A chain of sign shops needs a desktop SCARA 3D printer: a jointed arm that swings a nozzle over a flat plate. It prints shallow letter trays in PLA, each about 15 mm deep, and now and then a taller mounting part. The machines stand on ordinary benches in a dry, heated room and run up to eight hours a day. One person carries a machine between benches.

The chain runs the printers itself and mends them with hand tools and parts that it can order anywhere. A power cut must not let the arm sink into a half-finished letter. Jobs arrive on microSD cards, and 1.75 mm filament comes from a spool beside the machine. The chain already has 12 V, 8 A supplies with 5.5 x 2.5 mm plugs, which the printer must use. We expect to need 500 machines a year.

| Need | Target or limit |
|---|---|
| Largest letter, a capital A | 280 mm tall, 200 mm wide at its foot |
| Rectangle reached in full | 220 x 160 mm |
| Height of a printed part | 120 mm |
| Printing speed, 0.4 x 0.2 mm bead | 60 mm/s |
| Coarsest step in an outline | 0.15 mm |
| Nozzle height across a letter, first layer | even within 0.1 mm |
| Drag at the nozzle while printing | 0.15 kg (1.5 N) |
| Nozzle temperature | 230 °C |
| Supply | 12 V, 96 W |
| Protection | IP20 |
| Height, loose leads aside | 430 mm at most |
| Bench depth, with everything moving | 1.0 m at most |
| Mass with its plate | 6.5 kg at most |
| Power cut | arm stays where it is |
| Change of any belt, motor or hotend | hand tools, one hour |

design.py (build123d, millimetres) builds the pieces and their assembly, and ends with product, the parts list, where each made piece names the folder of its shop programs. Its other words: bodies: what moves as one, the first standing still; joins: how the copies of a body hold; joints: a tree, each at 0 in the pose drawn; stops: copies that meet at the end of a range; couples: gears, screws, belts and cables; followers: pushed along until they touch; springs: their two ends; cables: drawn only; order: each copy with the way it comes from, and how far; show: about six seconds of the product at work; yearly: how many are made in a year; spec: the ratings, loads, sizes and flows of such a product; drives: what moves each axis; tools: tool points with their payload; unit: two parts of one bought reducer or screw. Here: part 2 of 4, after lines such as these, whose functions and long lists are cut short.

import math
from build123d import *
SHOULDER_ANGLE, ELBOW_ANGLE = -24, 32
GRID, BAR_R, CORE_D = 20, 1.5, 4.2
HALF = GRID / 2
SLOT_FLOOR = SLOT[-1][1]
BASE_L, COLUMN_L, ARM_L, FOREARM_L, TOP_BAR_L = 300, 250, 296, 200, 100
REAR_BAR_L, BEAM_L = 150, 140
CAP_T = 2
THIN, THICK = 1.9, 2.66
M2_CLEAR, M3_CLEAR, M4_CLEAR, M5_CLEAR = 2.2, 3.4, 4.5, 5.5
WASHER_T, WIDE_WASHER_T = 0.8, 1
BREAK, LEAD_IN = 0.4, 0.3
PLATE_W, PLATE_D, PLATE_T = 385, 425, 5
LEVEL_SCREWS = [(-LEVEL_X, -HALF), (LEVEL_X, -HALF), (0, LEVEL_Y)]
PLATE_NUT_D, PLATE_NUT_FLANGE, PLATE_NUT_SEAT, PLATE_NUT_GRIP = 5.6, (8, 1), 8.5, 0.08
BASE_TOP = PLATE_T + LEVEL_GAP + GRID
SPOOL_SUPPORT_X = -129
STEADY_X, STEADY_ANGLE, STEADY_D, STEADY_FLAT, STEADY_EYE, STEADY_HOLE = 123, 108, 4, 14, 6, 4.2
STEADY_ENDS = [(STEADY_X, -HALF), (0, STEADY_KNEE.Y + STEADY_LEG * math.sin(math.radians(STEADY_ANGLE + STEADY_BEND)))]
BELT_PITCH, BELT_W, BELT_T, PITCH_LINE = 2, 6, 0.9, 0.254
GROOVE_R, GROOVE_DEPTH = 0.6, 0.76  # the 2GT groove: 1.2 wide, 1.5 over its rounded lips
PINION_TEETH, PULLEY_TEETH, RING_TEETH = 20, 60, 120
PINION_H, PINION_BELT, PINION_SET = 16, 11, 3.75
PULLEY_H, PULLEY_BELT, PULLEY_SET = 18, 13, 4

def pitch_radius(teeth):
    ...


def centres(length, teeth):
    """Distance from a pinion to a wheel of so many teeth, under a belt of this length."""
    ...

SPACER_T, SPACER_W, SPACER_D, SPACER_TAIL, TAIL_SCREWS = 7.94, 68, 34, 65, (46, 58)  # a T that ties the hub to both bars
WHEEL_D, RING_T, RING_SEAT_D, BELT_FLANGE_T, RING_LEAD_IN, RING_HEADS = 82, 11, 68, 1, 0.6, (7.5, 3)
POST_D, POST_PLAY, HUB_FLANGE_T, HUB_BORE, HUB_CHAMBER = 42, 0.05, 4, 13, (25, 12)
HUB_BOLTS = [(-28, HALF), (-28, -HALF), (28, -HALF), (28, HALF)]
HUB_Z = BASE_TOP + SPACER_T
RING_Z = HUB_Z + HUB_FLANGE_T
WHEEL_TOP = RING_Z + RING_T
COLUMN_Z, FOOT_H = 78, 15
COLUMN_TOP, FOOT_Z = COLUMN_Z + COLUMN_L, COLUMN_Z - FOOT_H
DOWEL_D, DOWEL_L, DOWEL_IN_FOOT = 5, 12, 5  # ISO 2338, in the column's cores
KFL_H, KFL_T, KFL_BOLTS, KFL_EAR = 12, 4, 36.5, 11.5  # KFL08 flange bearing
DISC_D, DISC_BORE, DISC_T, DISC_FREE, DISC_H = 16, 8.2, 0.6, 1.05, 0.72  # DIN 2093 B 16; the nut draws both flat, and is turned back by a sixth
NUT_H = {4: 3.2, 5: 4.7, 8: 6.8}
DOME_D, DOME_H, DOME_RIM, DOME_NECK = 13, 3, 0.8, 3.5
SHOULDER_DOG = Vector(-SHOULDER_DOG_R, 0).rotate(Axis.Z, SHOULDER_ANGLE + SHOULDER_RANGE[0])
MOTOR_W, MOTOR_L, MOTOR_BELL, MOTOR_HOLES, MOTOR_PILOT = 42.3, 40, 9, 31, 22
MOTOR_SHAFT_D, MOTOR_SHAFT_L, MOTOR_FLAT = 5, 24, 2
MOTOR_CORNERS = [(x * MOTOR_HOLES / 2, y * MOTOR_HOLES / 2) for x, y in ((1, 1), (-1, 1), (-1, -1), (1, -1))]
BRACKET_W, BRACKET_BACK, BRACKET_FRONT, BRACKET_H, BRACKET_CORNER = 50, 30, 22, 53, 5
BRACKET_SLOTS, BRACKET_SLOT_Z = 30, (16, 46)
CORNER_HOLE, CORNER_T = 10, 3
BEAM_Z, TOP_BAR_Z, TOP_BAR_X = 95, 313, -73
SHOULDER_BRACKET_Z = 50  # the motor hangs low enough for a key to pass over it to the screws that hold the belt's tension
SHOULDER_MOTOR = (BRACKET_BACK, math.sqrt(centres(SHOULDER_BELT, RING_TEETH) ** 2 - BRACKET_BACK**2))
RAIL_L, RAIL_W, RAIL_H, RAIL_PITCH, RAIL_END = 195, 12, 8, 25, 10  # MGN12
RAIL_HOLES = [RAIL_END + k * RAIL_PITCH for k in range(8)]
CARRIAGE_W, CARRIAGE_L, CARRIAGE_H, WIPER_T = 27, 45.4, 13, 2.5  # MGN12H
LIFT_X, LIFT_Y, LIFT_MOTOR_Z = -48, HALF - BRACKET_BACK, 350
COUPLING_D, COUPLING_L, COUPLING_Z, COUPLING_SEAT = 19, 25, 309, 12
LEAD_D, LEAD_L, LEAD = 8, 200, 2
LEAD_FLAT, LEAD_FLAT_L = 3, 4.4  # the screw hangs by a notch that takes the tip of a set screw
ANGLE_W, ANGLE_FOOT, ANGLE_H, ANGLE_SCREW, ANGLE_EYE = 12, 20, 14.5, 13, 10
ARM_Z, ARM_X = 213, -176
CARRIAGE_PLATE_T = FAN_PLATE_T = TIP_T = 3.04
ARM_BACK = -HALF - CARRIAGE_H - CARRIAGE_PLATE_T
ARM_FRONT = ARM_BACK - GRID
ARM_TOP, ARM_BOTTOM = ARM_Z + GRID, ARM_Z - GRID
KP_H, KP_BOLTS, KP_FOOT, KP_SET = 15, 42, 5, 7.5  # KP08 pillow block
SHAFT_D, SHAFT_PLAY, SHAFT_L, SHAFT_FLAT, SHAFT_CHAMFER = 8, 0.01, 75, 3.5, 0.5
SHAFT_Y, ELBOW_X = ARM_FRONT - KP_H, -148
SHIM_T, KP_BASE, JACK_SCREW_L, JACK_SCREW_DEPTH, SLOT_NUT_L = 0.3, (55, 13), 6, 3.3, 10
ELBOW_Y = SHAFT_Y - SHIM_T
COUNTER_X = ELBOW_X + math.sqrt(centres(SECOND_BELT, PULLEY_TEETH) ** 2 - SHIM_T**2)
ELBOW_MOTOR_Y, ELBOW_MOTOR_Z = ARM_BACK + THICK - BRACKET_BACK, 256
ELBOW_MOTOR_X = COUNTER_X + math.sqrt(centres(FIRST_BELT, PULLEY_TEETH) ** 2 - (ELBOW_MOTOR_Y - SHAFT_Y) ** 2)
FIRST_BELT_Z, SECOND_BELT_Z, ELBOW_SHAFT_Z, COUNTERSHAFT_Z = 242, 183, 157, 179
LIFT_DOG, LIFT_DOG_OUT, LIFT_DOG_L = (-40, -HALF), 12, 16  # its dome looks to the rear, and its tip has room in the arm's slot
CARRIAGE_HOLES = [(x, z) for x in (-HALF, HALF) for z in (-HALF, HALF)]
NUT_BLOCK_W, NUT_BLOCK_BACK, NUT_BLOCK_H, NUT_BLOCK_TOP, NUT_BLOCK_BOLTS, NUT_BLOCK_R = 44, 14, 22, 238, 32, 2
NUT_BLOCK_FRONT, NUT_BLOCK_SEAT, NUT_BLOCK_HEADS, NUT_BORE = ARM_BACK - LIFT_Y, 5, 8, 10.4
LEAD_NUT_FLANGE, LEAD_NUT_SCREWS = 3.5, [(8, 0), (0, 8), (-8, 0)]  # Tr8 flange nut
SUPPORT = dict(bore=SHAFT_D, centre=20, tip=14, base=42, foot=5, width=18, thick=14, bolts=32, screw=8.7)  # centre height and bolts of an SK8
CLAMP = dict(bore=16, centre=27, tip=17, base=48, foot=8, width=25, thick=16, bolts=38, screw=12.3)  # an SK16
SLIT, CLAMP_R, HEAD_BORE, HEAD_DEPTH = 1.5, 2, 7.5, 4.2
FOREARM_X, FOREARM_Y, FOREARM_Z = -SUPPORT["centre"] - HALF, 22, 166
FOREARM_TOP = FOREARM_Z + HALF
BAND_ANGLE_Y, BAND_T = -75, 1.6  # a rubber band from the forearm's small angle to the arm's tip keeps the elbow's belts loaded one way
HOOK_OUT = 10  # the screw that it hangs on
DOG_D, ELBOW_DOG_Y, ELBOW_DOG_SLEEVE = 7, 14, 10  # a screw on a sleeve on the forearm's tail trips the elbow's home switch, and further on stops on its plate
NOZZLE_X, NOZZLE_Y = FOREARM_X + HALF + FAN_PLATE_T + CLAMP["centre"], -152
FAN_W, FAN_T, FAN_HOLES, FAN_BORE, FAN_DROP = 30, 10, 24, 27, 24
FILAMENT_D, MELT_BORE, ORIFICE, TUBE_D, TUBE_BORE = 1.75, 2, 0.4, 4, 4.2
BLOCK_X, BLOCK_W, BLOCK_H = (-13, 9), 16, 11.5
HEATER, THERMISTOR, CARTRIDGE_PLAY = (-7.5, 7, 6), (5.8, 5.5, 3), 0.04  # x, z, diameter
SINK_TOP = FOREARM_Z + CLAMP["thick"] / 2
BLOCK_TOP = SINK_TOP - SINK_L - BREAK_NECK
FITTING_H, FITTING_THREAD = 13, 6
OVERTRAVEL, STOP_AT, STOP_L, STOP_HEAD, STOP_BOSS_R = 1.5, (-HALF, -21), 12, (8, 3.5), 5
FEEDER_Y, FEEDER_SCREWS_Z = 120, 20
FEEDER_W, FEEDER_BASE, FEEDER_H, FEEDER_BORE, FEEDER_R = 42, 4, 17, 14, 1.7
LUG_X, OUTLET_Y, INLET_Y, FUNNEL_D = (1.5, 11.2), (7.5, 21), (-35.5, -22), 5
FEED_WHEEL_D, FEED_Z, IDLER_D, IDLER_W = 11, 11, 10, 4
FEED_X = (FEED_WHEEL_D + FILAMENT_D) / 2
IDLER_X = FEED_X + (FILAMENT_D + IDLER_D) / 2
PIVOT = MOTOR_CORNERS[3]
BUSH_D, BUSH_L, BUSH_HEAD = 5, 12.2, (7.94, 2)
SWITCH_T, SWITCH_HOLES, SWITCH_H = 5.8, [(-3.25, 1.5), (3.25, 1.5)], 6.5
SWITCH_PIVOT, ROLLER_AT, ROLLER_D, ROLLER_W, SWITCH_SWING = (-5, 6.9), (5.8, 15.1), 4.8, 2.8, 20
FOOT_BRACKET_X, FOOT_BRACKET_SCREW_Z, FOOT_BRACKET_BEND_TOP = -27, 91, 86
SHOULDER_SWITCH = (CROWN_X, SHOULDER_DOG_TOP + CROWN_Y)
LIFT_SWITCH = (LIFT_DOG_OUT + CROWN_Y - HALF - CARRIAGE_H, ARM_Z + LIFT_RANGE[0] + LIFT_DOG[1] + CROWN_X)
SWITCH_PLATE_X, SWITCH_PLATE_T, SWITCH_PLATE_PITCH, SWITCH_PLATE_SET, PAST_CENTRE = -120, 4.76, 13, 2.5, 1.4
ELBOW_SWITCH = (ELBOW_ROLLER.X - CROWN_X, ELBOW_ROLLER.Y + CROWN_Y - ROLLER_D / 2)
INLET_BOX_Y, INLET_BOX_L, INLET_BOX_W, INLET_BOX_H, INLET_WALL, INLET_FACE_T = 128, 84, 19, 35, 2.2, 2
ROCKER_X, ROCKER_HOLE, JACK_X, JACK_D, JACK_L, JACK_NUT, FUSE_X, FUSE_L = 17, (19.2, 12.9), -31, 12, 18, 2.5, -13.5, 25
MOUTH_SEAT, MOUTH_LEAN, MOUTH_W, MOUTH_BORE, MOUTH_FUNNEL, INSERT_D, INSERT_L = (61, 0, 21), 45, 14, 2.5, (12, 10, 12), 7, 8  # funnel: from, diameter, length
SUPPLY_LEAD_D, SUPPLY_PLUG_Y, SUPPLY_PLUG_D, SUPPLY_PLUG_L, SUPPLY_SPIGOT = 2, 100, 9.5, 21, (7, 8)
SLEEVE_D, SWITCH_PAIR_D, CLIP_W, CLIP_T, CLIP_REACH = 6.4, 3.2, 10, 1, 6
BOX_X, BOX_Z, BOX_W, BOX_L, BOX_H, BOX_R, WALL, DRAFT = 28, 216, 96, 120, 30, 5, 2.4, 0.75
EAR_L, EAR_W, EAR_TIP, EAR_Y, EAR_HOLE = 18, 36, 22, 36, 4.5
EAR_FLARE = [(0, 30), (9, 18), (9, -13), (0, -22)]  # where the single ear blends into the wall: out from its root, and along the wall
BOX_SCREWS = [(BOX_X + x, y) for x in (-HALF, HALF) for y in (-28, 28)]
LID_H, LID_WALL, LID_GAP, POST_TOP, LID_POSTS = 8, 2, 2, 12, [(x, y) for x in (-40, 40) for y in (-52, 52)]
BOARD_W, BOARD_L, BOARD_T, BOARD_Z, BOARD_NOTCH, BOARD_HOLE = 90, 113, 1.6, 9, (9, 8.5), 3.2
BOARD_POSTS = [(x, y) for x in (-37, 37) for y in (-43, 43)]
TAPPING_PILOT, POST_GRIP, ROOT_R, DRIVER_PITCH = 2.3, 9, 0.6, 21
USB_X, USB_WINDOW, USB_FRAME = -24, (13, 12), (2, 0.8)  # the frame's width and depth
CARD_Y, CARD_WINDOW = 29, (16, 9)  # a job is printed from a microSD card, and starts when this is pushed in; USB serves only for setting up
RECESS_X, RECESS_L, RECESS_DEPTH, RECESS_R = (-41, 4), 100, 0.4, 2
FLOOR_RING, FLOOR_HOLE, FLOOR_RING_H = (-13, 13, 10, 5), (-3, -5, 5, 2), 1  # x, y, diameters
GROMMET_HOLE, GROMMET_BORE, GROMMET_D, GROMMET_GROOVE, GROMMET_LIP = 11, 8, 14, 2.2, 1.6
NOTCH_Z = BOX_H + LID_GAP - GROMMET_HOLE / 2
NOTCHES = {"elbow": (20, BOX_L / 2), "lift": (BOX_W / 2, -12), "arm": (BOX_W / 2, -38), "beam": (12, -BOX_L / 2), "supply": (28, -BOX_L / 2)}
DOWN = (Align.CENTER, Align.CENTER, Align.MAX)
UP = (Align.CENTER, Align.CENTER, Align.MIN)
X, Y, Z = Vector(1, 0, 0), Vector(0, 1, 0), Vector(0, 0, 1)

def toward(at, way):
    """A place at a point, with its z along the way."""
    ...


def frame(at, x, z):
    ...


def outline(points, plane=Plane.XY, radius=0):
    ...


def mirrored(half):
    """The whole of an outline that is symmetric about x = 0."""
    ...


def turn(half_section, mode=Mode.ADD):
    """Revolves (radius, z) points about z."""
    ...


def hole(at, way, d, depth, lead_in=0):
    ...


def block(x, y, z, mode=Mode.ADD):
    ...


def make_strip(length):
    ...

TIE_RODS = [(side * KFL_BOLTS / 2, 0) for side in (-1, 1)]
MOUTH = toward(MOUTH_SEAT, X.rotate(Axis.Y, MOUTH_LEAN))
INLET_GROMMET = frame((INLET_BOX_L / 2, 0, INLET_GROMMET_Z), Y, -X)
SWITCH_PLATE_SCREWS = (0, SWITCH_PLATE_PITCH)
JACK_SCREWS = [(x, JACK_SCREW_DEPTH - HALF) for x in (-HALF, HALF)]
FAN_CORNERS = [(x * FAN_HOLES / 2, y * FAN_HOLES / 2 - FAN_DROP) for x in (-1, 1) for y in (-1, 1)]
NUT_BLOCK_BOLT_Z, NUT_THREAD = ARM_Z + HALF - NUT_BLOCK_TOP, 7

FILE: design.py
# ======== Control box

def rounded(inset, z):
    with BuildSketch(Plane.XY.offset(z)) as sketch:
        RectangleRounded(BOX_W - 2 * inset, BOX_L - 2 * inset, BOX_R - inset)
    return sketch.sketch


def post(x, y, z0, z1, d, mode=Mode.ADD, draft=DRAFT):
    """A round boss or pin that is d across at z1 and widens toward z0."""
    with Locations(toward((x, y, z0), Z * (z1 - z0))):
        Cone(d / 2 + abs(z1 - z0) * math.tan(math.radians(draft)), d / 2, abs(z1 - z0), align=UP, mode=mode)


USB_SILL = BOARD_Z + BOARD_T - 0.5
USB_ROOM = ((USB_X - USB_WINDOW[0] / 2, USB_X + USB_WINDOW[0] / 2), (BOX_L / 2 - WALL - 0.5, BOX_L / 2), (USB_SILL, USB_SILL + USB_WINDOW[1]))
USB_SURROUND = ((USB_ROOM[0][0] - USB_FRAME[0], USB_ROOM[0][1] + USB_FRAME[0]), (BOX_L / 2 - USB_FRAME[1], BOX_L / 2), (USB_ROOM[2][0] - USB_FRAME[0], USB_ROOM[2][1] + USB_FRAME[0]))
CARD_Z = BOARD_Z + BOARD_T + 1
CARD_ROOM = ((-BOX_W / 2, WALL + 0.5 - BOX_W / 2), (CARD_Y - CARD_WINDOW[0] / 2, CARD_Y + CARD_WINDOW[0] / 2), (CARD_Z - CARD_WINDOW[1] / 2, CARD_Z + CARD_WINDOW[1] / 2))


def notch_at(name):
    """The middle of a grommet on the outside of the box; its z points inward, its y to the lid."""
    x, y = NOTCHES[name]
    inward = Y * -y if abs(y) == BOX_L / 2 else X * -x
    return frame((x, y, NOTCH_Z), Z.cross(inward), inward)


def box_hollow():
    with BuildPart() as part:
        extrude(rounded(WALL, WALL), BOX_H, taper=-0.5)
        fillet(part.edges().group_by(Axis.Z)[0], 0.8)
    return part.part


def floor_recess():
    left, right = RECESS_X
    with BuildPart() as part:
        with BuildSketch():
            with Locations(((left + right) / 2, 0)):
                RectangleRounded(right - left, RECESS_L, RECESS_R)
            with Locations(FLOOR_RING[:2]):
                Circle(FLOOR_RING[2] / 2, mode=Mode.SUBTRACT)
                Circle(FLOOR_RING[3] / 2)
            with Locations(FLOOR_HOLE[:2]):
                Circle(FLOOR_HOLE[2] / 2, mode=Mode.SUBTRACT)
        extrude(amount=RECESS_DEPTH)
    return part.part


def make_control_box():
    root, tip = BOX_W / 2 - BOX_R, BOX_W / 2 + EAR_L
    ears = [outline([(root, y - EAR_W / 2), (tip, y - EAR_W / 2), (tip, y + EAR_W / 2), (root, y + EAR_W / 2)], radius=3) for y in (-EAR_Y, EAR_Y)]
    flare = [(-root - out, y) for out, y in EAR_FLARE]
    ears.append(outline([*flare[:2], (-tip, EAR_TIP / 2), (-tip, -EAR_TIP / 2), *flare[2:]], radius=4))
    with BuildPart() as part:
        extrude(rounded(0, 0), BOX_H, taper=DRAFT)
        for ear in ears:
            extrude(ear, WALL, dir=Z)
        add(box_hollow(), mode=Mode.SUBTRACT)
        for x, y in LID_POSTS:
            post(x, y, WALL, POST_TOP, 6.2)
            post(x, y, POST_TOP, POST_TOP - POST_GRIP, TAPPING_PILOT, Mode.SUBTRACT, 0.5)
        for x, y in BOARD_POSTS:
            post(x, y, WALL, BOARD_Z, 6.2)
            post(x, y, BOARD_Z, 0, TAPPING_PILOT, Mode.SUBTRACT, 0.5)
        fillet([e for e in part.edges().filter_by(GeomType.CIRCLE) if abs(e.arc_center.Z - WALL) < 0.01 and 3.1 < e.radius < 3.3], ROOT_R)
        for x, y in BOX_SCREWS:
            hole((x, y, 0), Z, M4_CLEAR, WALL)
        add(floor_recess(), mode=Mode.SUBTRACT)
        with BuildSketch():
            with Locations(FLOOR_RING[:2]):
                Circle(FLOOR_RING[2] / 2)
                Circle(FLOOR_RING[3] / 2, mode=Mode.SUBTRACT)
        extrude(amount=-FLOOR_RING_H)
        hole((*FLOOR_HOLE[:2], 0), Z, FLOOR_HOLE[3], WALL)
        for x, y in ((tip - 7, -EAR_Y), (tip - 7, EAR_Y), (7 - tip, 0)):
            hole((x, y, 0), Z, EAR_HOLE, WALL)
        for name in NOTCHES:
            with BuildSketch(Plane(notch_at(name))):
                Circle(GROMMET_HOLE / 2)
                Polygon(*mirrored([(GROMMET_HOLE / 2, 0), (GROMMET_HOLE / 2 + 0.1, GROMMET_HOLE / 2)]), align=None)
            extrude(amount=WALL + 0.3, both=True, mode=Mode.SUBTRACT)
        for room in (USB_ROOM, USB_SURROUND, CARD_ROOM):
            block(*room, Mode.SUBTRACT)
    return part.part


LID_FOOT = POST_TOP - BOX_H
LID_SEAT = LID_FOOT + 2.4


def lid_hollow():
    with BuildPart() as part:
        extrude(rounded(LID_WALL, LID_GAP), LID_H - LID_WALL - LID_GAP, taper=1)
        fillet(part.edges().group_by(Axis.Z)[-1], 0.6)
    return part.part


def make_lid():
    """Its z is 0 at the rim of the box; its posts stand on those of the box and leave a vent gap all round."""
    under = LID_H - LID_WALL
    with BuildPart() as part:
        extrude(rounded(0, LID_GAP), LID_H - LID_GAP, taper=1)
        fillet(part.edges().group_by(Axis.Z)[-1], 2)
        add(lid_hollow(), mode=Mode.SUBTRACT)
        for x, y in LID_POSTS:
            post(x, y, under, LID_FOOT, 8.6, draft=0.5)
        fillet([e for e in part.edges().filter_by(GeomType.CIRCLE) if abs(e.arc_center.Z - under) < 0.01 and 4.4 < e.radius < 4.6], ROOT_R)
        for x, y in LID_POSTS:
            post(x, y, LID_H, LID_SEAT, 6, Mode.SUBTRACT, 0.5)
            hole((x, y, LID_FOOT), Z, 3.2, LID_SEAT - LID_FOOT)
        with BuildSketch(Plane.XY.offset(under)):
            with Locations((20, 0)), GridLocations(0, 7, 1, 13):
                SlotOverall(26, 2.5)  # vents over the drivers
        extrude(amount=LID_WALL, mode=Mode.SUBTRACT)
    return part.part


def board_outline():
    x, y = BOARD_W / 2, BOARD_L / 2
    nx, ny = x - BOARD_NOTCH[0], y - BOARD_NOTCH[1]
    return outline(mirrored([(nx, y), (nx, ny), (x, ny), (x, -ny), (nx, -ny), (nx, -y)]), radius=1)


def make_board():
    with BuildPart() as part:
        extrude(board_outline(), BOARD_T, dir=Z)
        for x, y in BOARD_POSTS:
            hole((x, y, 0), Z, BOARD_HOLE, BOARD_T)
    return part.part


# ======== Bought parts

def hexagon(across, z, height, mode=Mode.ADD):
    with BuildSketch(Plane.XY.offset(z)) as sketch:
        RegularPolygon(across / 2, 6, major_radius=False)
    extrude(sketch.sketch, height, mode=mode)


def shank(d, length):
    return [(d / 2, 0.12 * d - length), (0.38 * d, -length), (0, -length)]


def make_cap_screw(d, length):
    head, key = {2: (3.8, 1.5), 3: (5.5, 2.5), 4: (7, 3)}[d]
    with BuildPart() as part:
        turn([(0, d), (head / 2 - d / 10, d), (head / 2, 0.9 * d), (head / 2, 0), (d / 2, 0), *shank(d, length)])
        hexagon(key, 0.45 * d, d, Mode.SUBTRACT)
    return part.part


def make_button_screw(d, length):
    head, key = {3: (5.7, 2), 4: (7.6, 2.5), 5: (9.5, 3)}[d]
    with BuildPart() as part:
        with BuildSketch(Plane.XZ):
            with BuildLine():
                Polyline((0.39 * d, 0.55 * d), (0, 0.55 * d), *reversed(shank(d, length)), (d / 2, 0), (head / 2, 0), (head / 2, 0.08 * d))
                RadiusArc((0.39 * d, 0.55 * d), (head / 2, 0.08 * d), 1.1 * d)
            make_face()
        revolve(axis=Axis.Z)
        hexagon(key, 0.2 * d, d, Mode.SUBTRACT)
    return part.part


def make_sunk_screw(d, length):
    with BuildPart() as part:
        turn([(0, 0), (1.12 * d, 0), (d / 2, -0.62 * d), *shank(d, length)])
        hexagon(2, 0, -0.45 * d, Mode.SUBTRACT)
    return part.part


def make_stop_bolt():
    across, height = STOP_HEAD
    with BuildPart() as part:
        hexagon(across, 0, height)
        turn([(0, 0), (across / 2, 0), (0.6 * across, 0.06 * across), (0.6 * across, height - 0.06 * across), (across / 2, height), (0, height)], Mode.INTERSECT)
        turn([(0, 0), (2.5, 0), *shank(5, STOP_L)])
    return part.part


def make_dog(length):
    with BuildPart() as part:
        with BuildSketch(Plane.XZ):
            with BuildLine():
                Polyline((0, DOME_H), *reversed(shank(5, length)), (2.5, 0), (DOME_D / 2, 0), (DOME_D / 2, DOME_RIM))
                TangentArc((0, DOME_H), (DOME_D / 2, DOME_RIM), tangent=(1, 0))
            make_face()
        revolve(axis=Axis.Z)
        Box(5.2, 5.2, DOME_NECK, align=DOWN)
    return part.part


def make_set_screw(d, length):
    with BuildPart() as part:
        turn([(0, 0), (d / 2, 0), *shank(d, length)])
        hexagon(d / 2, 0, -1.5, Mode.SUBTRACT)
    return part.part


def make_tapping_screw(length):
    with BuildPart() as part:
        turn([(0, 2.4), (1.8, 2.4), (2.75, 1.3), (2.75, 0), (1.45, 0), (1.45, 2.3 - length), (0.3, -length), (0, -length)])
        block((-1.4, 1.4), (-0.35, 0.35), (1, 2.4), Mode.SUBTRACT)
        block((-0.35, 0.35), (-1.4, 1.4), (1, 2.4), Mode.SUBTRACT)
    return part.part


def make_nut(d, height, across=None):
    across = across or {4: 7, 5: 8, 8: 13}[d]
    with BuildPart() as part:
        hexagon(across, 0, height)
        turn([(d / 2, 0), (across / 2, 0), (0.6 * across, 0.06 * across), (0.6 * across, height - 0.06 * across), (across / 2, height), (d / 2, height)], Mode.INTERSECT)
    return part.part


def make_rod(d, length):
    with BuildPart() as part:
        Cylinder(d / 2, length, align=DOWN)
    return part.part


def make_slot_nut(d):
    """Its origin is on the bar's face, and the slot runs along x."""
    with BuildPart() as part:
        extrude(outline(mirrored([(2.95, -0.6), (2.95, -1.8), (5, -1.8), (5, -3.3), (3.4, -5)]), Plane.YZ), SLOT_NUT_L / 2, both=True)
        hole((0, 0, 0), -Z, d, 5)
        with Locations((3.6, 0, 1.2 - SLOT_FLOOR)):
            Sphere(1.2)  # the sprung ball that keeps it where it is put
    return part.part


def make_plate_nut():
    (flange, t), r = PLATE_NUT_FLANGE, (PLATE_NUT_D + PLATE_NUT_GRIP) / 2
    with BuildPart() as part:
        turn([(2, 0), (flange / 2, 0), (flange / 2, t), (r, t), (r, PLATE_T - LEAD_IN), (r - LEAD_IN, PLATE_T), (2, PLATE_T)])
    return part.part


def make_dowel():
    with BuildPart() as part:
        Cylinder(DOWEL_D / 2, DOWEL_L, align=UP)
        chamfer(part.edges().filter_by(GeomType.CIRCLE), 0.5)
    return part.part


def make_disc_spring():
    with BuildPart() as part:
        turn([(DISC_BORE / 2, 0), (DISC_D / 2, DISC_H - DISC_T), (DISC_D / 2, DISC_H), (DISC_BORE / 2, DISC_T)])
    return part.part


def make_end_cap(cells):
    with BuildPart() as part:
        with BuildSketch():
            RectangleRounded(cells * GRID, GRID, BAR_R)
        extrude(amount=CAP_T)
        chamfer(part.edges().group_by(Axis.Z)[-1], 0.5)
        with GridLocations(GRID, 0, cells, 1):
            Cylinder(CORE_D / 2 + 0.04, 6, align=DOWN)  # the pins have crush ribs
    return part.part


def make_corner_bracket():
    """Cast 2020 corner bracket, with its legs along +y and +z."""
    with BuildPart() as part:
        extrude(outline([(0, 0), (GRID, 0), (GRID, CORNER_T), (CORNER_T, GRID), (0, GRID)], Plane.YZ), 8.5, both=True)
        block((-6.5, 6.5), (CORNER_T, GRID), (CORNER_T, GRID), Mode.SUBTRACT)
        hole((0, CORNER_HOLE, 0), Z, M4_CLEAR, CORNER_T)
        hole((0, 0, CORNER_HOLE), Y, M4_CLEAR, CORNER_T)
    return part.part


def make_eye_nut():
    with BuildPart() as part:
        turn([(0, 0), (10, 0), (10, 4), (7, 11), (0, 11)])
        with Locations(Pos(0, 0, 22) * Rot(90, 0, 0)):
            Torus(11, 3.2)
        hole((0, 0, 0), Z, 8, 12)
    return part.part


def make_flange_bearing():
    with BuildPart() as part:
        with BuildSketch():
            Circle(13.5)
            with GridLocations(KFL_BOLTS, 0, 2, 1):
                Circle(KFL_EAR / 2)
            make_hull()
        extrude(amount=KFL_T)
        turn([(0, KFL_T), (12.5, KFL_T), (12, 8.5), (9.5, 8.5), (9.5, 7.5), (0, 7.5)])
        turn([(0, 0), (6.1, 0), (6.1, 1.45), (8.05, 1.45), (8.05, 6.55), (6.1, 6.55), (6.1, KFL_H), (0, KFL_H)], Mode.SUBTRACT)
        for x in (-KFL_BOLTS / 2, KFL_BOLTS / 2):
            hole((x, 0, 0), Z, 5.2, KFL_T)
    return part.part


def make_flange_insert():
    with BuildPart() as part:
        turn([(4, 0.5), (6, 0.5), (6, 1.5), (8, 1.5), (8, 6.5), (6, 6.5), (6, KFL_H), (4, KFL_H)])
    return part.part


def make_pillow_block():
    """The shaft runs along z and the foot lies at +y."""
    with BuildPart() as part:
        Cylinder(14, 11)
        extrude(outline(mirrored([(13.9, 1.5), (16, KP_H - KP_FOOT), (16, KP_H)])), 5, both=True)
        with BuildSketch(Plane.XZ.offset(-KP_H)):
            RectangleRounded(*KP_BASE, 4)
        extrude(amount=KP_FOOT)
        hole((0, 0, -6), Z, 12.2, 12)
        hole((0, 0, -2.55), Z, 16.1, 5.1)
        for side in (-1, 1):
            hole((0, 0, side * 5.5), Z * -side, 20, 1.2)
            hole((side * KP_BOLTS / 2, KP_H, 0), -Y, 4.8, KP_FOOT)
    return part.part


def make_pillow_insert():
    with BuildPart() as part:
        turn([(4, -5.5), (6, -5.5), (6, -2.5), (8, -2.5), (8, 2.5), (6, 2.5), (6, 9.5), (4, 9.5)])
        hole((0, 0, KP_SET), X, 3, 6)
    return part.part


def motor_section(z, corner):
    with BuildSketch(Plane.XY.offset(z)) as sketch:
        Rectangle(MOTOR_W, MOTOR_W)
        chamfer(sketch.vertices(), corner)
    return sketch.sketch


def make_motor_front():
    with BuildPart() as part:
        extrude(motor_section(0, 3.5), -MOTOR_BELL)
        Cylinder(MOTOR_PILOT / 2, 2, align=UP)
        hole((0, 0, 2), -Z, MOTOR_SHAFT_D + 0.06, MOTOR_L)
        for x, y in MOTOR_CORNERS:
            hole((x, y, 0), -Z, 3, 5)
    return part.part


def make_motor_stator():
    with BuildPart() as part:
        extrude(motor_section(-MOTOR_BELL, 5), 2 * MOTOR_BELL - MOTOR_L)
        hole((0, 0, 0), -Z, 26.2, MOTOR_L)
    return part.part


MOTOR_PLUG = Vector(0, -MOTOR_W / 2 - 5, MOTOR_BELL / 2 - MOTOR_L)


def make_motor_rear():
    with BuildPart() as part:
        extrude(motor_section(-MOTOR_L, 3.5), MOTOR_BELL)
        block((-8, 8), (MOTOR_PLUG.Y, -MOTOR_W / 2), (1 - MOTOR_L, MOTOR_BELL - MOTOR_L - 1))  # JST PH socket with its plug
        hole((0, 0, -MOTOR_L), Z, MOTOR_SHAFT_D + 0.06, MOTOR_BELL)
        hole((0, 0, -MOTOR_L), Z, 9, 3)
        for x, y in MOTOR_CORNERS:
            hole((x, y, -MOTOR_L), Z, 6, 2.4)
            with Locations((x, y, 0.4 - MOTOR_L)):
                Cone(2, 2.7, 2, align=UP)
    return part.part


def make_motor_rotor():
    with BuildPart() as part:
        r, back, front = MOTOR_SHAFT_D / 2, MOTOR_BELL - MOTOR_L + 0.1, -MOTOR_BELL - 0.1
        turn([(0, 2 - MOTOR_L), (r, 2 - MOTOR_L), (r, back), (13, back), (13, front), (r, front), (r, MOTOR_SHAFT_L - 0.4), (r - 0.4, MOTOR_SHAFT_L), (0, MOTOR_SHAFT_L)])
        block((MOTOR_FLAT, 3), (-3, 3), (3, MOTOR_SHAFT_L), Mode.SUBTRACT)
    return part.part


def groove():
    """Its x points out of the wheel, and is 0 at the tips."""
    r, lip = GROOVE_R, GROOVE_DEPTH - GROOVE_R
    with BuildSketch() as sketch:
        with BuildLine():
            ThreePointArc((-lip, r), (-GROOVE_DEPTH, 0), (-lip, -r))
            for side in (-1, 1):
                TangentArc((-lip, side * r), (0, side * (r + lip)), tangent=(1, 0))
            Line((0, r + lip), (0, -r - lip))
        make_face()
    return sketch.sketch


def toothed(teeth, z):
    tip, gap = pitch_radius(teeth) - PITCH_LINE, groove()
    with BuildSketch(Plane.XY.offset(z)) as sketch:
        Circle(tip)
        with PolarLocations(tip, teeth):
            add(gap, mode=Mode.SUBTRACT)
    return sketch.sketch


def make_toothed_ring():
    with BuildPart() as part:
        Cylinder(RING_SEAT_D / 2, RING_T, align=UP)
        chamfer(part.edges().filter_by(GeomType.CIRCLE).sort_by(Axis.Z)[-1], LEAD_IN)  # the flanges are swaged on here
        extrude(toothed(RING_TEETH, BELT_FLANGE_T), RING_T - 2 * BELT_FLANGE_T, dir=Z)
        hole((0, 0, 0), Z, POST_D, RING_T, RING_LEAD_IN)
        for x, y in HUB_BOLTS:
            hole((x, y, 0), Z, M4_CLEAR, RING_T)
            hole((x, y, RING_T), -Z, *RING_HEADS)
        hole(SHOULDER_DOG, Z, 5, RING_T)
    return part.part


def make_pinion(bore):
    with BuildPart() as part:
        Cylinder(8, PINION_BELT - 3.5, align=UP)
        extrude(toothed(PINION_TEETH, PINION_BELT - 3.5), 7)
        with Locations((0, 0, PINION_H)):
            Cylinder(8, PINION_H - PINION_BELT - 3.5, align=DOWN)
        hole((0, 0, 0), Z, bore, PINION_H, BREAK)
        hole((0, 0, PINION_SET), X, 3, 8)
    return part.part


def make_pulley():
    with BuildPart() as part:
        turn([(0, 0), (13.5, 0), (14, 0.5), (14, 8), (21, 8), (21, 9), (0, 9)])
        extrude(toothed(PULLEY_TEETH, PULLEY_BELT - 4), 8)
        with Locations((0, 0, PULLEY_H)):
            Cylinder(21, 1, align=DOWN)
        hole((0, 0, 0), Z, SHAFT_D, PULLEY_H, BREAK)
        hole((0, 0, PULLEY_SET), X, 4, 14)
    return part.part


def make_belt(length, teeth):
    # From a wheel at the origin to a pinion on +x; only its back is drawn, without the teeth
    span = centres(length, teeth)
    lean = math.asin((pitch_radius(teeth) - pitch_radius(PINION_TEETH)) / span)
    s, c = math.sin(lean), math.cos(lean)
    with BuildPart() as part:
        with BuildSketch():
            for out, mode in ((BELT_T, Mode.ADD), (0, Mode.SUBTRACT)):
                a, b = (pitch_radius(n) - PITCH_LINE + out for n in (teeth, PINION_TEETH))
                with BuildLine():
                    wheel = ThreePointArc((a * s, a * c), (-a, 0), (a * s, -a * c))
                    pinion = ThreePointArc((span + b * s, -b * c), (span + b, 0), (span + b * s, b * c))
                    Line(wheel @ 1, pinion @ 0)
                    Line(pinion @ 1, wheel @ 0)
                make_face(mode=mode)
        extrude(amount=BELT_W / 2, both=True)
    return part.part


def rail_section(play=0):
    w, h = RAIL_W / 2 + play, RAIL_H + play
    return outline(mirrored([(w, 0), (w, -4.5 + play), (w - 1, -5.3 + play), (w - 1, -6 - play), (w, -6.8 - play), (w, -h)]))


def make_rail():
    """It runs along z and stands out toward -y."""
    with BuildPart() as part:
        extrude(rail_section(), RAIL_L, dir=Z)
        for z in RAIL_HOLES:
            hole((0, 0, z), -Y, 3.5, RAIL_H)
            hole((0, -RAIL_H, z), Y, 6, 4.5)
    return part.part


def make_carriage():
    half = CARRIAGE_L / 2 - WIPER_T
    with BuildPart() as part:
        block((-CARRIAGE_W / 2, CARRIAGE_W / 2), (-CARRIAGE_H, -3), (-half, half))
        extrude(rail_section(0.03), half, both=True, mode=Mode.SUBTRACT)
        for x, z in CARRIAGE_HOLES:
            hole((x, -CARRIAGE_H, z), Y, 3, 4)
    return part.part


def make_wiper():
    with BuildPart() as part:
        block((0.2 - CARRIAGE_W / 2, CARRIAGE_W / 2 - 0.2), (0.3 - CARRIAGE_H, -3), (0, WIPER_T))
        extrude(rail_section(0.05), WIPER_T, dir=Z, mode=Mode.SUBTRACT)
    return part.part


COUPLING_SETS = [(4, X, LEAD_FLAT), (21, X, MOTOR_FLAT), (4, -Y, LEAD_D / 2), (21, -Y, MOTOR_SHAFT_D / 2)]  # height, way out, radius of the tip


def make_coupling():
    with BuildPart() as part:
        Cylinder(COUPLING_D / 2, COUPLING_L, align=UP)
        chamfer(part.edges().filter_by(GeomType.CIRCLE), 0.5)
        for z in (8, 10, 12, 14, 16):
            turn([(8.5, z), (10, z), (10, z + 0.5), (8.5, z + 0.5)], Mode.SUBTRACT)
        hole((0, 0, 0), Z, LEAD_D, COUPLING_SEAT, BREAK)
        hole((0, 0, COUPLING_L), -Z, MOTOR_SHAFT_D, COUPLING_L, BREAK)
        for z, out, _ in COUPLING_SETS:
            hole((0, 0, z), out, 4, COUPLING_D)
    return part.part


def make_lead_screw():
    with BuildPart() as part:
        Cylinder(LEAD_D / 2, LEAD_L, align=DOWN)
        chamfer(part.edges().filter_by(GeomType.CIRCLE), 0.8)
        notch = COUPLING_SETS[0][0] - COUPLING_SEAT
        block((LEAD_FLAT, LEAD_D), (-LEAD_D, LEAD_D), (notch - LEAD_FLAT_L / 2, notch + LEAD_FLAT_L / 2), Mode.SUBTRACT)
    return part.part


def make_lead_nut():
    with BuildPart() as part:
        turn([(4.05, -10), (5.1, -10), (5.1, 0), (11, 0), (11, LEAD_NUT_FLANGE), (5.1, LEAD_NUT_FLANGE), (5.1, 5), (4.05, 5)])
        with PolarLocations(LEAD_NUT_SCREWS[0][0], 4):
            Cylinder(1.75, LEAD_NUT_FLANGE, align=UP, mode=Mode.SUBTRACT)
    return part.part


def make_fitting():
    with BuildPart() as part:  # PC4-M6 push fitting
        hexagon(10, 0, 5)
        turn([(0, -FITTING_THREAD), (3, -FITTING_THREAD), (3, 0), (4.9, 0), (4.9, 9), (0, 9)])
        hole((0, 0, 9), -Z, 4.1, 9 + FITTING_THREAD)
    return part.part

def make_fitting_collar():
    with BuildPart() as part:
        grip = (TUBE_D - 0.06) / 2  # its collet bites the tube
        turn([(grip, 9), (3.5, 9), (3.5, 10.5), (5.5, 10.5), (5.5, FITTING_H - 0.5), (5, FITTING_H), (grip, FITTING_H)])
    return part.part


def make_cartridge(d, length):
    with BuildPart() as part:
        Cylinder((d - CARTRIDGE_PLAY) / 2, length, align=UP)
    return part.part


def make_fan():
    with BuildPart() as part:
        with BuildSketch():
            RectangleRounded(FAN_W, FAN_W, 2.5)
            Circle(14, mode=Mode.SUBTRACT)
            with GridLocations(FAN_HOLES, FAN_HOLES, 2, 2):
                Circle(1.6, mode=Mode.SUBTRACT)
        extrude(amount=FAN_T)
        with Locations((0, 0, FAN_T)):
            Cylinder(8, 1.5, align=DOWN)
            with PolarLocations(11, 3, 90):
                Box(6.6, 2, 1.5, align=DOWN)
    return part.part


def make_impeller():
    with BuildPart() as part:
        with Locations((0, 0, 1)):
            Cylinder(8, FAN_T - 2.5, align=UP)
        with Locations((0, 0, 4.7)), PolarLocations(10, 7):
            Box(6, 0.7, 8, rotation=(50, 0, 0))
    return part.part


FEED_WHEEL_Z, FEED_SET_Z = 6, 16.5


def make_feed_wheel():
    with BuildPart() as part:
        with Locations((0, 0, FEED_WHEEL_Z)):
            Cylinder(FEED_WHEEL_D / 2, 13.5, align=UP)
        with Locations((0, 0, FEED_Z)), PolarLocations(FEED_WHEEL_D / 2, 26, 180 / 26):
            Box(0.6, 0.6, 5, rotation=(0, 0, 45), mode=Mode.SUBTRACT)
        hole((0, 0, 0), Z, MOTOR_SHAFT_D, MOTOR_SHAFT_L)
        hole((0, 0, FEED_SET_Z), X, 3, FEED_WHEEL_D)
    return part.part


def make_ring(inner, outer, width):
    with BuildPart() as part:
        turn([(inner / 2, 0), (outer / 2, 0), (outer / 2, width), (inner / 2, width)])
    return part.part


SWITCH_PINS = Vector(0, -3, SWITCH_T / 2)


def make_switch():
    with BuildPart() as part:
        block((-6.4, 6.4), (0, SWITCH_H), (0, SWITCH_T))
        for x in (-5.1, 0, 5.1):
            block((x - 0.2, x + 0.2), (SWITCH_PINS.Y, 0), (2.4, 3.4))
        for x, y in SWITCH_HOLES:
            hole((x, y, 0), Z, M2_CLEAR, SWITCH_T)
    return part.part


def make_switch_lever():
    (x, y), knee = SWITCH_PIVOT, ROLLER_AT[1] - 4.6
    with BuildPart() as part:
        with BuildSketch(Plane.XY.offset(SWITCH_T / 2)):
            Polygon((x, y), (ROLLER_AT[0] + 1, knee + 0.3), (ROLLER_AT[0] + 1, ROLLER_AT[1]), (ROLLER_AT[0] - 1, ROLLER_AT[1]), (ROLLER_AT[0] - 1, knee), (x, y + 0.3), align=None)
            with Locations(SWITCH_PIVOT):
                Circle(y - SWITCH_H)
            with Locations(ROLLER_AT):
                Circle(ROLLER_D / 2)
        extrude(amount=ROLLER_W / 2, both=True)
    return part.part


def make_rocker_switch():
    with BuildPart() as part:
        block((-9.5, 9.5), (-6.35, 6.35), (-11, 0))
        block((-10.5, 10.5), (-7.5, 7.5), (0, 2))
        extrude(outline([(-8, 2), (8, 2), (8, 5), (0, 3.2), (-8, 3)], Plane.XZ), 5, both=True)
        for x in (-3.5, 3.5):
            block((x - 0.4, x + 0.4), (-2.4, 2.4), (-17, -11))
    return part.part


def make_jack():
    with BuildPart() as part:
        turn([(0, -JACK_L), (4, -JACK_L), (4, -12), (JACK_D / 2, -12), (JACK_D / 2, 0), (7, 0), (7, 2), (2.85, 2), (2.85, -8), (1.25, -8), (1.25, 0), (0, 0)])
    return part.part


def make_fuse_holder():
    with BuildPart() as part:
        turn([(0, 5 - FUSE_L), (4.5, 5 - FUSE_L), (4.5, -12), (JACK_D / 2, -12), (JACK_D / 2, 0), (7.2, 0), (7.2, 2), (5.5, 2), (5.5, 9), (0, 9)])
        block((-5.5, 5.5), (-0.5, 0.5), (8, 9), Mode.SUBTRACT)
        for x in (-2.5, 2.5):
            block((x - 0.25, x + 0.25), (-1.4, 1.4), (-FUSE_L, 5 - FUSE_L))
    return part.part


def make_insert():
    with BuildPart() as part:
        Cylinder(INSERT_D / 2, INSERT_L, align=DOWN)
        hole((0, 0, 0), -Z, 6, INSERT_L)
    return part.part


def make_supply_plug(socket):
    """One half of the in-line pair; its z runs from the joint to its lead."""
    r, (spigot, depth) = SUPPLY_PLUG_D / 2, SUPPLY_SPIGOT
    mating = [(0, depth), (spigot / 2, depth), (spigot / 2, 0)] if socket else [(0, 0.5 - depth), (spigot / 2 - 0.05, 0.5 - depth), (spigot / 2 - 0.05, 0)]
    with BuildPart() as part:
        turn([*mating, (r, 0), (r, SUPPLY_PLUG_L - 6), (r - 1, SUPPLY_PLUG_L), (0, SUPPLY_PLUG_L)])
    return part.part


def clip_eye(bore):
    return Vector(0, CLIP_REACH + bore / 2, CLIP_T + bore / 2)


def make_clip(bore):
    """Its origin is under its screw, and the cable runs along x."""
    eye = clip_eye(bore)
    with BuildPart() as part:
        block((-CLIP_W / 2, CLIP_W / 2), (-CLIP_W / 2, eye.Y), (0, 2 * CLIP_T))
        fillet(part.edges().filter_by(Axis.Z).group_by(Axis.Y)[0], 4)
        with Locations(toward(eye, X)):
            Cylinder(bore / 2 + CLIP_T - 0.02, CLIP_W)
            Cylinder(bore / 2, CLIP_W, mode=Mode.SUBTRACT)
        hole((0, 0, 0), Z, M4_CLEAR, 2 * CLIP_T)
    return part.part


def make_grommet():
    bore, groove, rim, wall, lip = GROMMET_BORE / 2, GROMMET_HOLE / 2, GROMMET_D / 2, GROMMET_GROOVE, GROMMET_LIP
    with BuildPart() as part:
        turn([(bore, -lip), (rim, -lip), (rim, 0), (groove, 0), (groove, wall), (rim, wall), (rim, wall + lip), (bore, wall + lip)])
    return part.part


def make_cable_tie(bundle):
    with BuildPart() as part:
        Cylinder(bundle / 2 + 1, 2.5, align=UP)
        block((-2.2, 2.2), (bundle / 2, bundle / 2 + 3.6), (0, 4))
        hole((0, 0, 0), Z, bundle, 4)
    return part.part


# ======== Where the links stand

COLUMN = Rot(0, 0, SHOULDER_ANGLE)
FOREARM = COLUMN * Pos(ELBOW_X, ELBOW_Y, 0) * Rot(0, 0, ELBOW_ANGLE)
HOTEND = FOREARM * Pos(NOZZLE_X, NOZZLE_Y, 0)
BOX = COLUMN * frame((BOX_X, HALF, BOX_Z), -X, Y)
LID = BOX * Pos(0, 0, BOX_H)
FLIP, TO_FRONT = Rot(180, 0, 0), Rot(0, 0, -90)
BASE_MID, BEAM_TOP = BASE_TOP - HALF, BEAM_Z + HALF
INLET_BOX = frame((HALF, INLET_BOX_Y, BASE_MID), Y, X)

SHOULDER_BRACKET = COLUMN * Pos(*SHOULDER_MOTOR, SHOULDER_BRACKET_Z) * Rot(0, 0, 90)
LIFT_BRACKET = COLUMN * Pos(LIFT_X, LIFT_Y, LIFT_MOTOR_Z) * Rot(0, 180, 0)
ELBOW_BRACKET = COLUMN * Pos(ELBOW_MOTOR_X, ELBOW_MOTOR_Y, ELBOW_MOTOR_Z) * Rot(0, 180, 0)
FEED_BRACKET = COLUMN * frame((-HALF - FEEDER_SCREWS_Z, FEEDER_Y, BEAM_TOP + BRACKET_BACK), -Y, X)
FEEDER = FEED_BRACKET * FLIP * TO_FRONT
SHOULDER_DRIVE = COLUMN * Pos(*SHOULDER_MOTOR, SHOULDER_BRACKET_Z + THICK) * FLIP
LIFT_DRIVE = COLUMN * Pos(LIFT_X, LIFT_Y, LIFT_MOTOR_Z) * FLIP
ELBOW_DRIVE = COLUMN * Pos(ELBOW_MOTOR_X, ELBOW_MOTOR_Y, ELBOW_MOTOR_Z) * FLIP
FEED_DRIVE = FEEDER * Pos(0, 0, -THICK) * Rot(0, 0, 180)
FEED_WHEEL = FEEDER * TO_FRONT
MOTORS = [SHOULDER_DRIVE, LIFT_DRIVE, ELBOW_DRIVE, FEED_DRIVE]

COUNTERSHAFT = COLUMN * Pos(COUNTER_X, SHAFT_Y, 0) * TO_FRONT
ELBOW_SHAFT = FOREARM * TO_FRONT
RING_MID = RING_Z + RING_T / 2
PINIONS = [COLUMN * Pos(*SHOULDER_MOTOR, RING_MID - PINION_BELT), COLUMN * Pos(ELBOW_MOTOR_X, ELBOW_MOTOR_Y, FIRST_BELT_Z + PINION_BELT) * FLIP]
COUNTER_PINION = COUNTERSHAFT * Pos(0, 0, SECOND_BELT_Z + PINION_BELT) * FLIP
PULLEYS = [COUNTERSHAFT * Pos(0, 0, FIRST_BELT_Z + PULLEY_BELT) * FLIP, ELBOW_SHAFT * Pos(0, 0, SECOND_BELT_Z + PULLEY_BELT) * FLIP]
BLOCKS = [COLUMN * Pos(x, y, ARM_Z + z) for x, y in ((COUNTER_X, SHAFT_Y), (ELBOW_X, ELBOW_Y)) for z in (-HALF, HALF)]
SHIMS = [COLUMN * frame((ELBOW_X, ARM_FRONT, ARM_Z + z), X * z, -Y) for z in (-HALF, HALF)]
INSERTS = [shaft * Pos(0, 0, ARM_Z + z) * way for shaft in (COUNTERSHAFT, ELBOW_SHAFT) for z, way in ((-HALF, Pos()), (HALF, FLIP))]
TOP_BEARING = Pos(0, 0, COLUMN_TOP)
STOP = COLUMN * Pos(*STOP_AT, 0)
RAIL = COLUMN * Pos(HALF, -HALF, COLUMN_Z)
CARRIAGE = COLUMN * Pos(HALF, -HALF, ARM_Z)
CARRIAGE_FACE = CARRIAGE * frame((0, -CARRIAGE_H, 0), X, -Y)
COUPLING = COLUMN * Pos(LIFT_X, LIFT_Y, COUPLING_Z) * TO_FRONT
NUT_BLOCK = COLUMN * Pos(LIFT_X, LIFT_Y, NUT_BLOCK_TOP)
SUPPORTS = [frame((SPOOL_SUPPORT_X, HALF, BASE_TOP + SUPPORT["centre"]), Z, -Y), FOREARM * Pos(0, 0, FOREARM_Z)]
HOTEND_CLAMP = HOTEND * Pos(0, 0, FOREARM_Z) * FLIP
FAN_PLATE = FOREARM * frame((FOREARM_X + HALF, NOZZLE_Y, FOREARM_Z), Y, X)
HEATER_BLOCK = HOTEND * Pos(0, 0, BLOCK_TOP - BLOCK_H)
FITTINGS = [HOTEND * Pos(0, 0, SINK_TOP), FEEDER * toward((FEED_X, OUTLET_Y[1], FEED_Z), Y), FEEDER * toward((FEED_X, INLET_Y[0], FEED_Z), -Y), INLET_BOX * MOUTH]
ANGLES = [RAIL * frame((0, 0, RAIL_L), -X, -Y), FOREARM * Pos(FOREARM_X, BAND_ANGLE_Y, FOREARM_TOP)]
TIP = COLUMN * frame((ARM_X, ARM_BACK - HALF, ARM_Z), Z, -X)
ELBOW_DOG = FOREARM * frame((FOREARM_X, ELBOW_DOG_Y, FOREARM_TOP), Y, Z)
GROMMETS = [*(BOX * notch_at(name) for name in NOTCHES), INLET_BOX * INLET_GROMMET]
TIES = [at * Pos(0, 0, GROMMET_GROOVE + GROMMET_LIP) for at in GROMMETS]  # they take a pull off the plugs
STEADY = Pos(STEADY_X, -HALF, BASE_TOP) * Rot(0, 0, STEADY_ANGLE)
FOOT_BRACKET = COLUMN * frame((FOOT_BRACKET_X, -HALF - THIN, COLUMN_Z), Z, X)
SWITCH_PLATE = COLUMN * Pos(SWITCH_PLATE_X, ARM_BACK - HALF, ARM_BOTTOM - SWITCH_PLATE_T)
SWITCHES = [COLUMN * frame((FOOT_BRACKET_X - SWITCH_T, *SHOULDER_SWITCH), -Y, X), COLUMN * frame((FOOT_BRACKET_X, *LIFT_SWITCH), -Z, -X),
            SWITCH_PLATE * frame((*ELBOW_SWITCH, 0), X, -Z)]
DOG_SEATS = [Pos(SHOULDER_DOG.X, SHOULDER_DOG.Y, WHEEL_TOP), CARRIAGE_FACE * Pos(*LIFT_DOG, 0) * FLIP]
SWITCH_SEATS = [SWITCHES[0] * Pos(0, 0, SWITCH_T) * Rot(0, 180, 0), *SWITCHES[1:]]
HUB_HEADS = WHEEL_TOP - RING_HEADS[1]
CORNERS = [frame((HALF, GRID, BASE_MID), Z, Y), frame((-HALF, GRID, BASE_MID), -Z, Y),
           *(COLUMN * frame((x, HALF, TOP_BAR_Z - HALF), -X, -Z) for x in (-HALF, HALF)),
           COLUMN * Pos(-HALF, HALF, BEAM_TOP), COLUMN * frame((0, HALF, BEAM_Z), -Z, X)]
CORNER_SLOTS = [(Y, Z), (Y, Z), (X, Z), (X, Z), (Y, Z), (Y, X)]  # the way that the slot runs under each leg

# Clips: the place under the screw (x along the slot), the turn of the clip on it, and its bore
CLIPS = {"lift loop": (COLUMN * frame((-72, ARM_BACK, ARM_Z - HALF), X, Y), 60, SLEEVE_D),
         "elbow loop": (COLUMN * frame((-136, ARM_BACK, ARM_Z - HALF), -X, Y), 0, SLEEVE_D),
         "tail": (FOREARM * frame((FOREARM_X, ELBOW_DOG_Y, FOREARM_Z - HALF), -Y, -Z), 0, SLEEVE_D),
         "hotend": (FOREARM * frame((FOREARM_X, -84, FOREARM_Z - HALF), -Y, -Z), 0, SLEEVE_D),
         "supply loop": (COLUMN * frame((-GRID, BEAM_L + 2, BEAM_Z), Y, -X), 0, SLEEVE_D),
         "plug": (COLUMN * frame((-GRID, SUPPLY_PLUG_Y - 8, BEAM_Z), Y, -X), 0, SUPPLY_PLUG_D),
         "switches": (COLUMN * frame((-GRID, 34, BEAM_Z), -Y, -X), -45, SWITCH_PAIR_D)}
MOTOR_CLIP = COLUMN * frame((ELBOW_MOTOR_X - BRACKET_SLOTS / 2, ARM_BACK + THICK, ELBOW_MOTOR_Z - BRACKET_SLOT_Z[0]), -Z, Y)  # in the free end of the bracket's slot
CLIP_PLACES = {**{name: (at * Rot(0, 0, angle), bore) for name, (at, angle, bore) in CLIPS.items()}, "motor": (MOTOR_CLIP, SLEEVE_D)}
CLIP_EYES = {name: at * Pos(clip_eye(bore)) for name, (at, bore) in CLIP_PLACES.items()}
SUPPLY_SOCKET, SUPPLY_PLUG = (CLIP_EYES["plug"] * toward((8, 0, 0), X * side) for side in (-1, 1))

# Screws into slot nuts: the place on the bar's face (x along the slot), and the thickness under the head
SLOT_JOINTS = {
    "Hub": [(Pos(x, y, BASE_TOP), HUB_HEADS - BASE_TOP) for x, y in HUB_BOLTS],
    "Tail": [(frame((0, y, BASE_TOP), Y, Z), SPACER_T + WASHER_T) for y in TAIL_SCREWS],
    "Inlet": [(INLET_BOX, INLET_BOX_H)],
    "Steady": [(frame((x, y, BASE_TOP), X if x else Y, Z), 0.4 * STEADY_D + WASHER_T) for x, y in STEADY_ENDS],
    "Corner": [(at * leg, CORNER_T) for at, (first, second) in zip(CORNERS, CORNER_SLOTS)
               for leg in (frame((0, CORNER_HOLE, 0), first, Z), frame((0, 0, CORNER_HOLE), second, Y))],
    "Rail": [(RAIL * frame((0, 0, z), Z, -Y), RAIL_H - 4.5) for z in RAIL_HOLES],
    "Bracket": [(at * frame((side * BRACKET_SLOTS / 2, BRACKET_BACK - inner, z), X, Y if inner else -Y), THICK) for at, z, inner in (
        (SHOULDER_BRACKET, BEAM_Z - SHOULDER_BRACKET_Z, 0), (LIFT_BRACKET, LIFT_MOTOR_Z - TOP_BAR_Z, 0),
        (ELBOW_BRACKET, ELBOW_MOTOR_Z - ARM_Z - HALF, THICK), (FEED_BRACKET, FEEDER_SCREWS_Z, 0)) for side in (-1, 1)],
    "Angle": [(at * frame((0, -ANGLE_SCREW, 0), Y, Z), THIN + WASHER_T) for at in ANGLES],
    "Elbow dog": [(ELBOW_DOG, WIDE_WASHER_T + ELBOW_DOG_SLEEVE)],
    "Foot bracket": [(COLUMN * frame((-HALF, -HALF, FOOT_BRACKET_SCREW_Z), Z, -Y), THIN + WASHER_T)],
    "Switch mount": [(SWITCH_PLATE * Pos(x, 0, SWITCH_PLATE_T) * FLIP, SWITCH_PLATE_T + WASHER_T) for x in SWITCH_PLATE_SCREWS],
    "Pillow": [(at * frame((side * KP_BOLTS / 2, KP_H + shim, 0), X, -Y), KP_FOOT + shim) for at, shim in zip(BLOCKS, (0, 0, SHIM_T, SHIM_T)) for side in (-1, 1)],
    "Clip": [(at, 2 * CLIP_T + WASHER_T) for at, _, _ in CLIPS.values()],
    "Block": [(NUT_BLOCK * frame((side * NUT_BLOCK_BOLTS / 2, NUT_BLOCK_FRONT, NUT_BLOCK_BOLT_Z), X, Y), NUT_BLOCK_SEAT) for side in (-1, 1)],
    "Support": [(at * frame((-SUPPORT["centre"], side * SUPPORT["bolts"] / 2, 0), Y, X), SUPPORT["foot"]) for at in SUPPORTS for side in (-1, 1)],
    "Hotend": [(FAN_PLATE * Pos(side * CLAMP["bolts"] / 2, 0, 0), FAN_PLATE_T + CLAMP["foot"]) for side in (-1, 1)],
    "Box": [(BOX * frame((x, y, 0), Y, Z), WALL + WASHER_T) for x, y in BOX_SCREWS],
}


def heads(name):
    return [at * Pos(0, 0, under) for at, under in SLOT_JOINTS[name]]


SLOT_SCREWS = {"Hub": "Cap screw M4x25", "Clip": "Button screw M4x8", "Tail": "Button screw M4x14", "Inlet": "Button screw M4x40", "Steady": "Button screw M4x8",
               "Corner": "Button screw M4x8", "Rail": "Cap screw M3x8", "Bracket": "Button screw M4x8", "Angle": "Button screw M4x8",
               "Foot bracket": "Button screw M4x8", "Switch mount": "Button screw M4x10", "Pillow": "Button screw M4x10", "Block": "Button screw M4x10",
               "Support": "Button screw M4x10", "Hotend": "Button screw M4x16", "Box": "Button screw M4x8", "Elbow dog": "Cap screw M4x16"}

# Fasteners by their job: the piece, and the places of its copies. Set screws, tie rods and the hook screw go in with thread locker.
FASTENERS = {
    **{f"{job} screw": (screw, heads(job)) for job, screw in SLOT_SCREWS.items()},
    **{f"{job} nut": ("Slot nut M3" if job == "Rail" else "Slot nut M4", [at for at, _ in SLOT_JOINTS[job]]) for job in SLOT_JOINTS},
    **{f"{job} washer": ("Washer M4", [at * Pos(0, 0, -WASHER_T) for at in heads(job)]) for job in ("Tail", "Steady", "Angle", "Foot bracket", "Switch mount", "Box", "Clip")},
    "Motor clip screw": ("Button screw M4x10", [MOTOR_CLIP * Pos(0, 0, 2 * CLIP_T + WASHER_T)]),
    "Motor clip washer": ("Washer M4", [MOTOR_CLIP * Pos(0, 0, 2 * CLIP_T)]),
    "Motor clip nut": ("Nut M4", [MOTOR_CLIP * Pos(0, 0, -THICK - NUT_H[4])]),
    "Jack screw": ("Set screw M3x6", [TIP * Pos(x, y, JACK_SCREW_L - (ELBOW_X - KP_BOLTS / 2 - SLOT_NUT_L / 2 - ARM_X)) for x, y in JACK_SCREWS]),
    "Level screw": ("Button screw M4x20", [Pos(x, y, BASE_TOP - SLOT_FLOOR) for x, y in LEVEL_SCREWS]),
    "Motor screw": ("Button screw M3x6", [at * Pos(x, y, THICK) for at in MOTORS[:3] for x, y in MOTOR_CORNERS]),
    "Fan screw": ("Button screw M3x14", [FAN_PLATE * Pos(x, y, FAN_PLATE_T + FAN_T) for x, y in FAN_CORNERS]),
    "Feeder screw": ("Sunk screw M3x10", [FEEDER * Pos(x, y, FEEDER_BASE) for x, y in MOTOR_CORNERS[:3]]),
    "Switch screw": ("Cap screw M2x8", [at * Pos(x, y, SWITCH_T) for at in SWITCH_SEATS for x, y in SWITCH_HOLES]),
    "Lead nut screw": ("Cap screw M3x8", [NUT_BLOCK * Pos(x, y, LEAD_NUT_FLANGE) for x, y in LEAD_NUT_SCREWS]),
    "Idler screw": ("Cap screw M3x8", [FEEDER * Pos(IDLER_X, 0, FEED_Z + IDLER_W / 2)]),
    "Carriage screw": ("Cap screw M3x20", [CARRIAGE_FACE * Pos(x, y, CARRIAGE_PLATE_T + GRID - SLOT_FLOOR) for x, y in CARRIAGE_HOLES]),
    "Pivot screw": ("Cap screw M3x25", [FEEDER * Pos(*PIVOT, FEEDER_BASE + BUSH_L + BUSH_HEAD[1])]),
    "Support clamp screw": ("Cap screw M4x12", [at * toward((SUPPORT["screw"], HEAD_DEPTH - SUPPORT["width"] / 2, 0), -Y) for at in SUPPORTS]),
    "Hotend clamp screw": ("Cap screw M4x20", [HOTEND_CLAMP * toward((CLAMP["screw"], HEAD_DEPTH - CLAMP["width"] / 2, 0), -Y)]),
    "Feed set screw": ("Set screw M3x3", [FEED_WHEEL * toward((MOTOR_FLAT + 3, 0, FEED_SET_Z), X)]),
    "Insert set screw": ("Set screw M3x4", [at * toward((SHAFT_FLAT + 4, 0, KP_SET), X) for at in INSERTS]),
    "Pinion set screw": ("Set screw M3x4", [at * toward((flat + 4, 0, PINION_SET), X) for at, flat in zip((*PINIONS, COUNTER_PINION), (MOTOR_FLAT, MOTOR_FLAT, SHAFT_FLAT))]),
    "Cartridge set screw": ("Set screw M3x4", [HEATER_BLOCK * toward((x, 0, z - d / 2 + CARTRIDGE_PLAY / 2 - 4), -Z) for x, z, d in (HEATER, THERMISTOR)]),
    "Coupling set screw": ("Set screw M4x5", [COUPLING * toward(Z * z + out * (r + 5), out) for z, out, r in COUPLING_SETS]),
    "Support set screw": ("Set screw M4x5", [SUPPORTS[1] * toward((0, -SHAFT_FLAT - 5, 0), -Y)]),
    "Pulley set screw": ("Set screw M4x10", [at * toward((SHAFT_FLAT + 10, 0, PULLEY_SET), X) for at in PULLEYS]),
    "Board screw": ("Tapping screw", [BOX * Pos(x, y, BOARD_Z + BOARD_T) for x, y in BOARD_POSTS]),
    "Lid screw": ("Tapping screw", [LID * Pos(x, y, LID_SEAT) for x, y in LID_POSTS]),
    "Hook screw": ("Button screw M5x16", [TIP * Pos(-HALF, 0, HOOK_OUT)]),
    "Tip screw": ("Button screw M5x10", [TIP * Pos(HALF, 0, TIP_T)]),
    "Tie nut": ("Nut M5", [COLUMN * TOP_BEARING * Pos(x, y, KFL_T) for x, y in TIE_RODS]),
    "Spindle nut": ("Nut M8", [Pos(0, 0, HUB_Z)]),
}


def fasteners(name, piece):
    return [at * piece for size, places in FASTENERS.values() if size == name for at in places]


def strip_at(link, start, along, out):
    return link * frame(start, out.cross(along), along)


# Slot strips by length: the link, where each starts, the way it runs and the way it faces
STRIPS = {
    296: [(Pos(), (-148, -GRID, BASE_MID), X, -Y), (COLUMN, (ARM_X, ARM_BACK - HALF, ARM_TOP), X, Z)],
    228: [(COLUMN, (-HALF, -HALF, COLUMN_TOP), -Z, -Y)],
    130: [(COLUMN, (ARM_X + ARM_L - 2.5, ARM_FRONT, ARM_Z + z), -X, -Y) for z in (-HALF, HALF)] + [(Pos(), (-HALF, GRID + REAR_BAR_L, BASE_MID), -Y, -X)],
    116: [(Pos(), (-BASE_L / 2, -HALF, BASE_TOP), X, Z), (Pos(), (BASE_L / 2, HALF, BASE_TOP), -X, Z)],
    100: [(COLUMN, (TOP_BAR_X, GRID, TOP_BAR_Z + HALF), X, Z), (FOREARM, (FOREARM_X + HALF, -25, FOREARM_Z), -Y, X)],
    82: [(Pos(), (34, -HALF, BASE_TOP), X, Z), (FOREARM, (FOREARM_X, FOREARM_Y - FOREARM_L, FOREARM_TOP), Y, Z), (FOREARM, (FOREARM_X, 8, FOREARM_TOP), -Y, Z),
         (Pos(), (0, SPACER_TAIL + 1, BASE_TOP), Y, Z)],
    72: [(Pos(), (-34, HALF, BASE_TOP), -X, Z)],
    52: [(COLUMN, (-120, ARM_FRONT, ARM_Z + z), X, -Y) for z in (-HALF, HALF)] + [(COLUMN, (-HALF, 36, BEAM_TOP), Y, Z)],
    35: [(COLUMN, (HALF, -HALF, COLUMN_TOP), -Z, -Y), (COLUMN, (0, HALF + BEAM_L, BEAM_Z), -Y, X)],
    21: [(Pos(), (BASE_L / 2, -HALF, BASE_TOP), -X, Z)],
}


def strips(length):
    strip = make_strip(length)
    return [strip_at(*place) * strip for place in STRIPS[length]]


def copies(piece, places):
    return [at * piece for at in places]
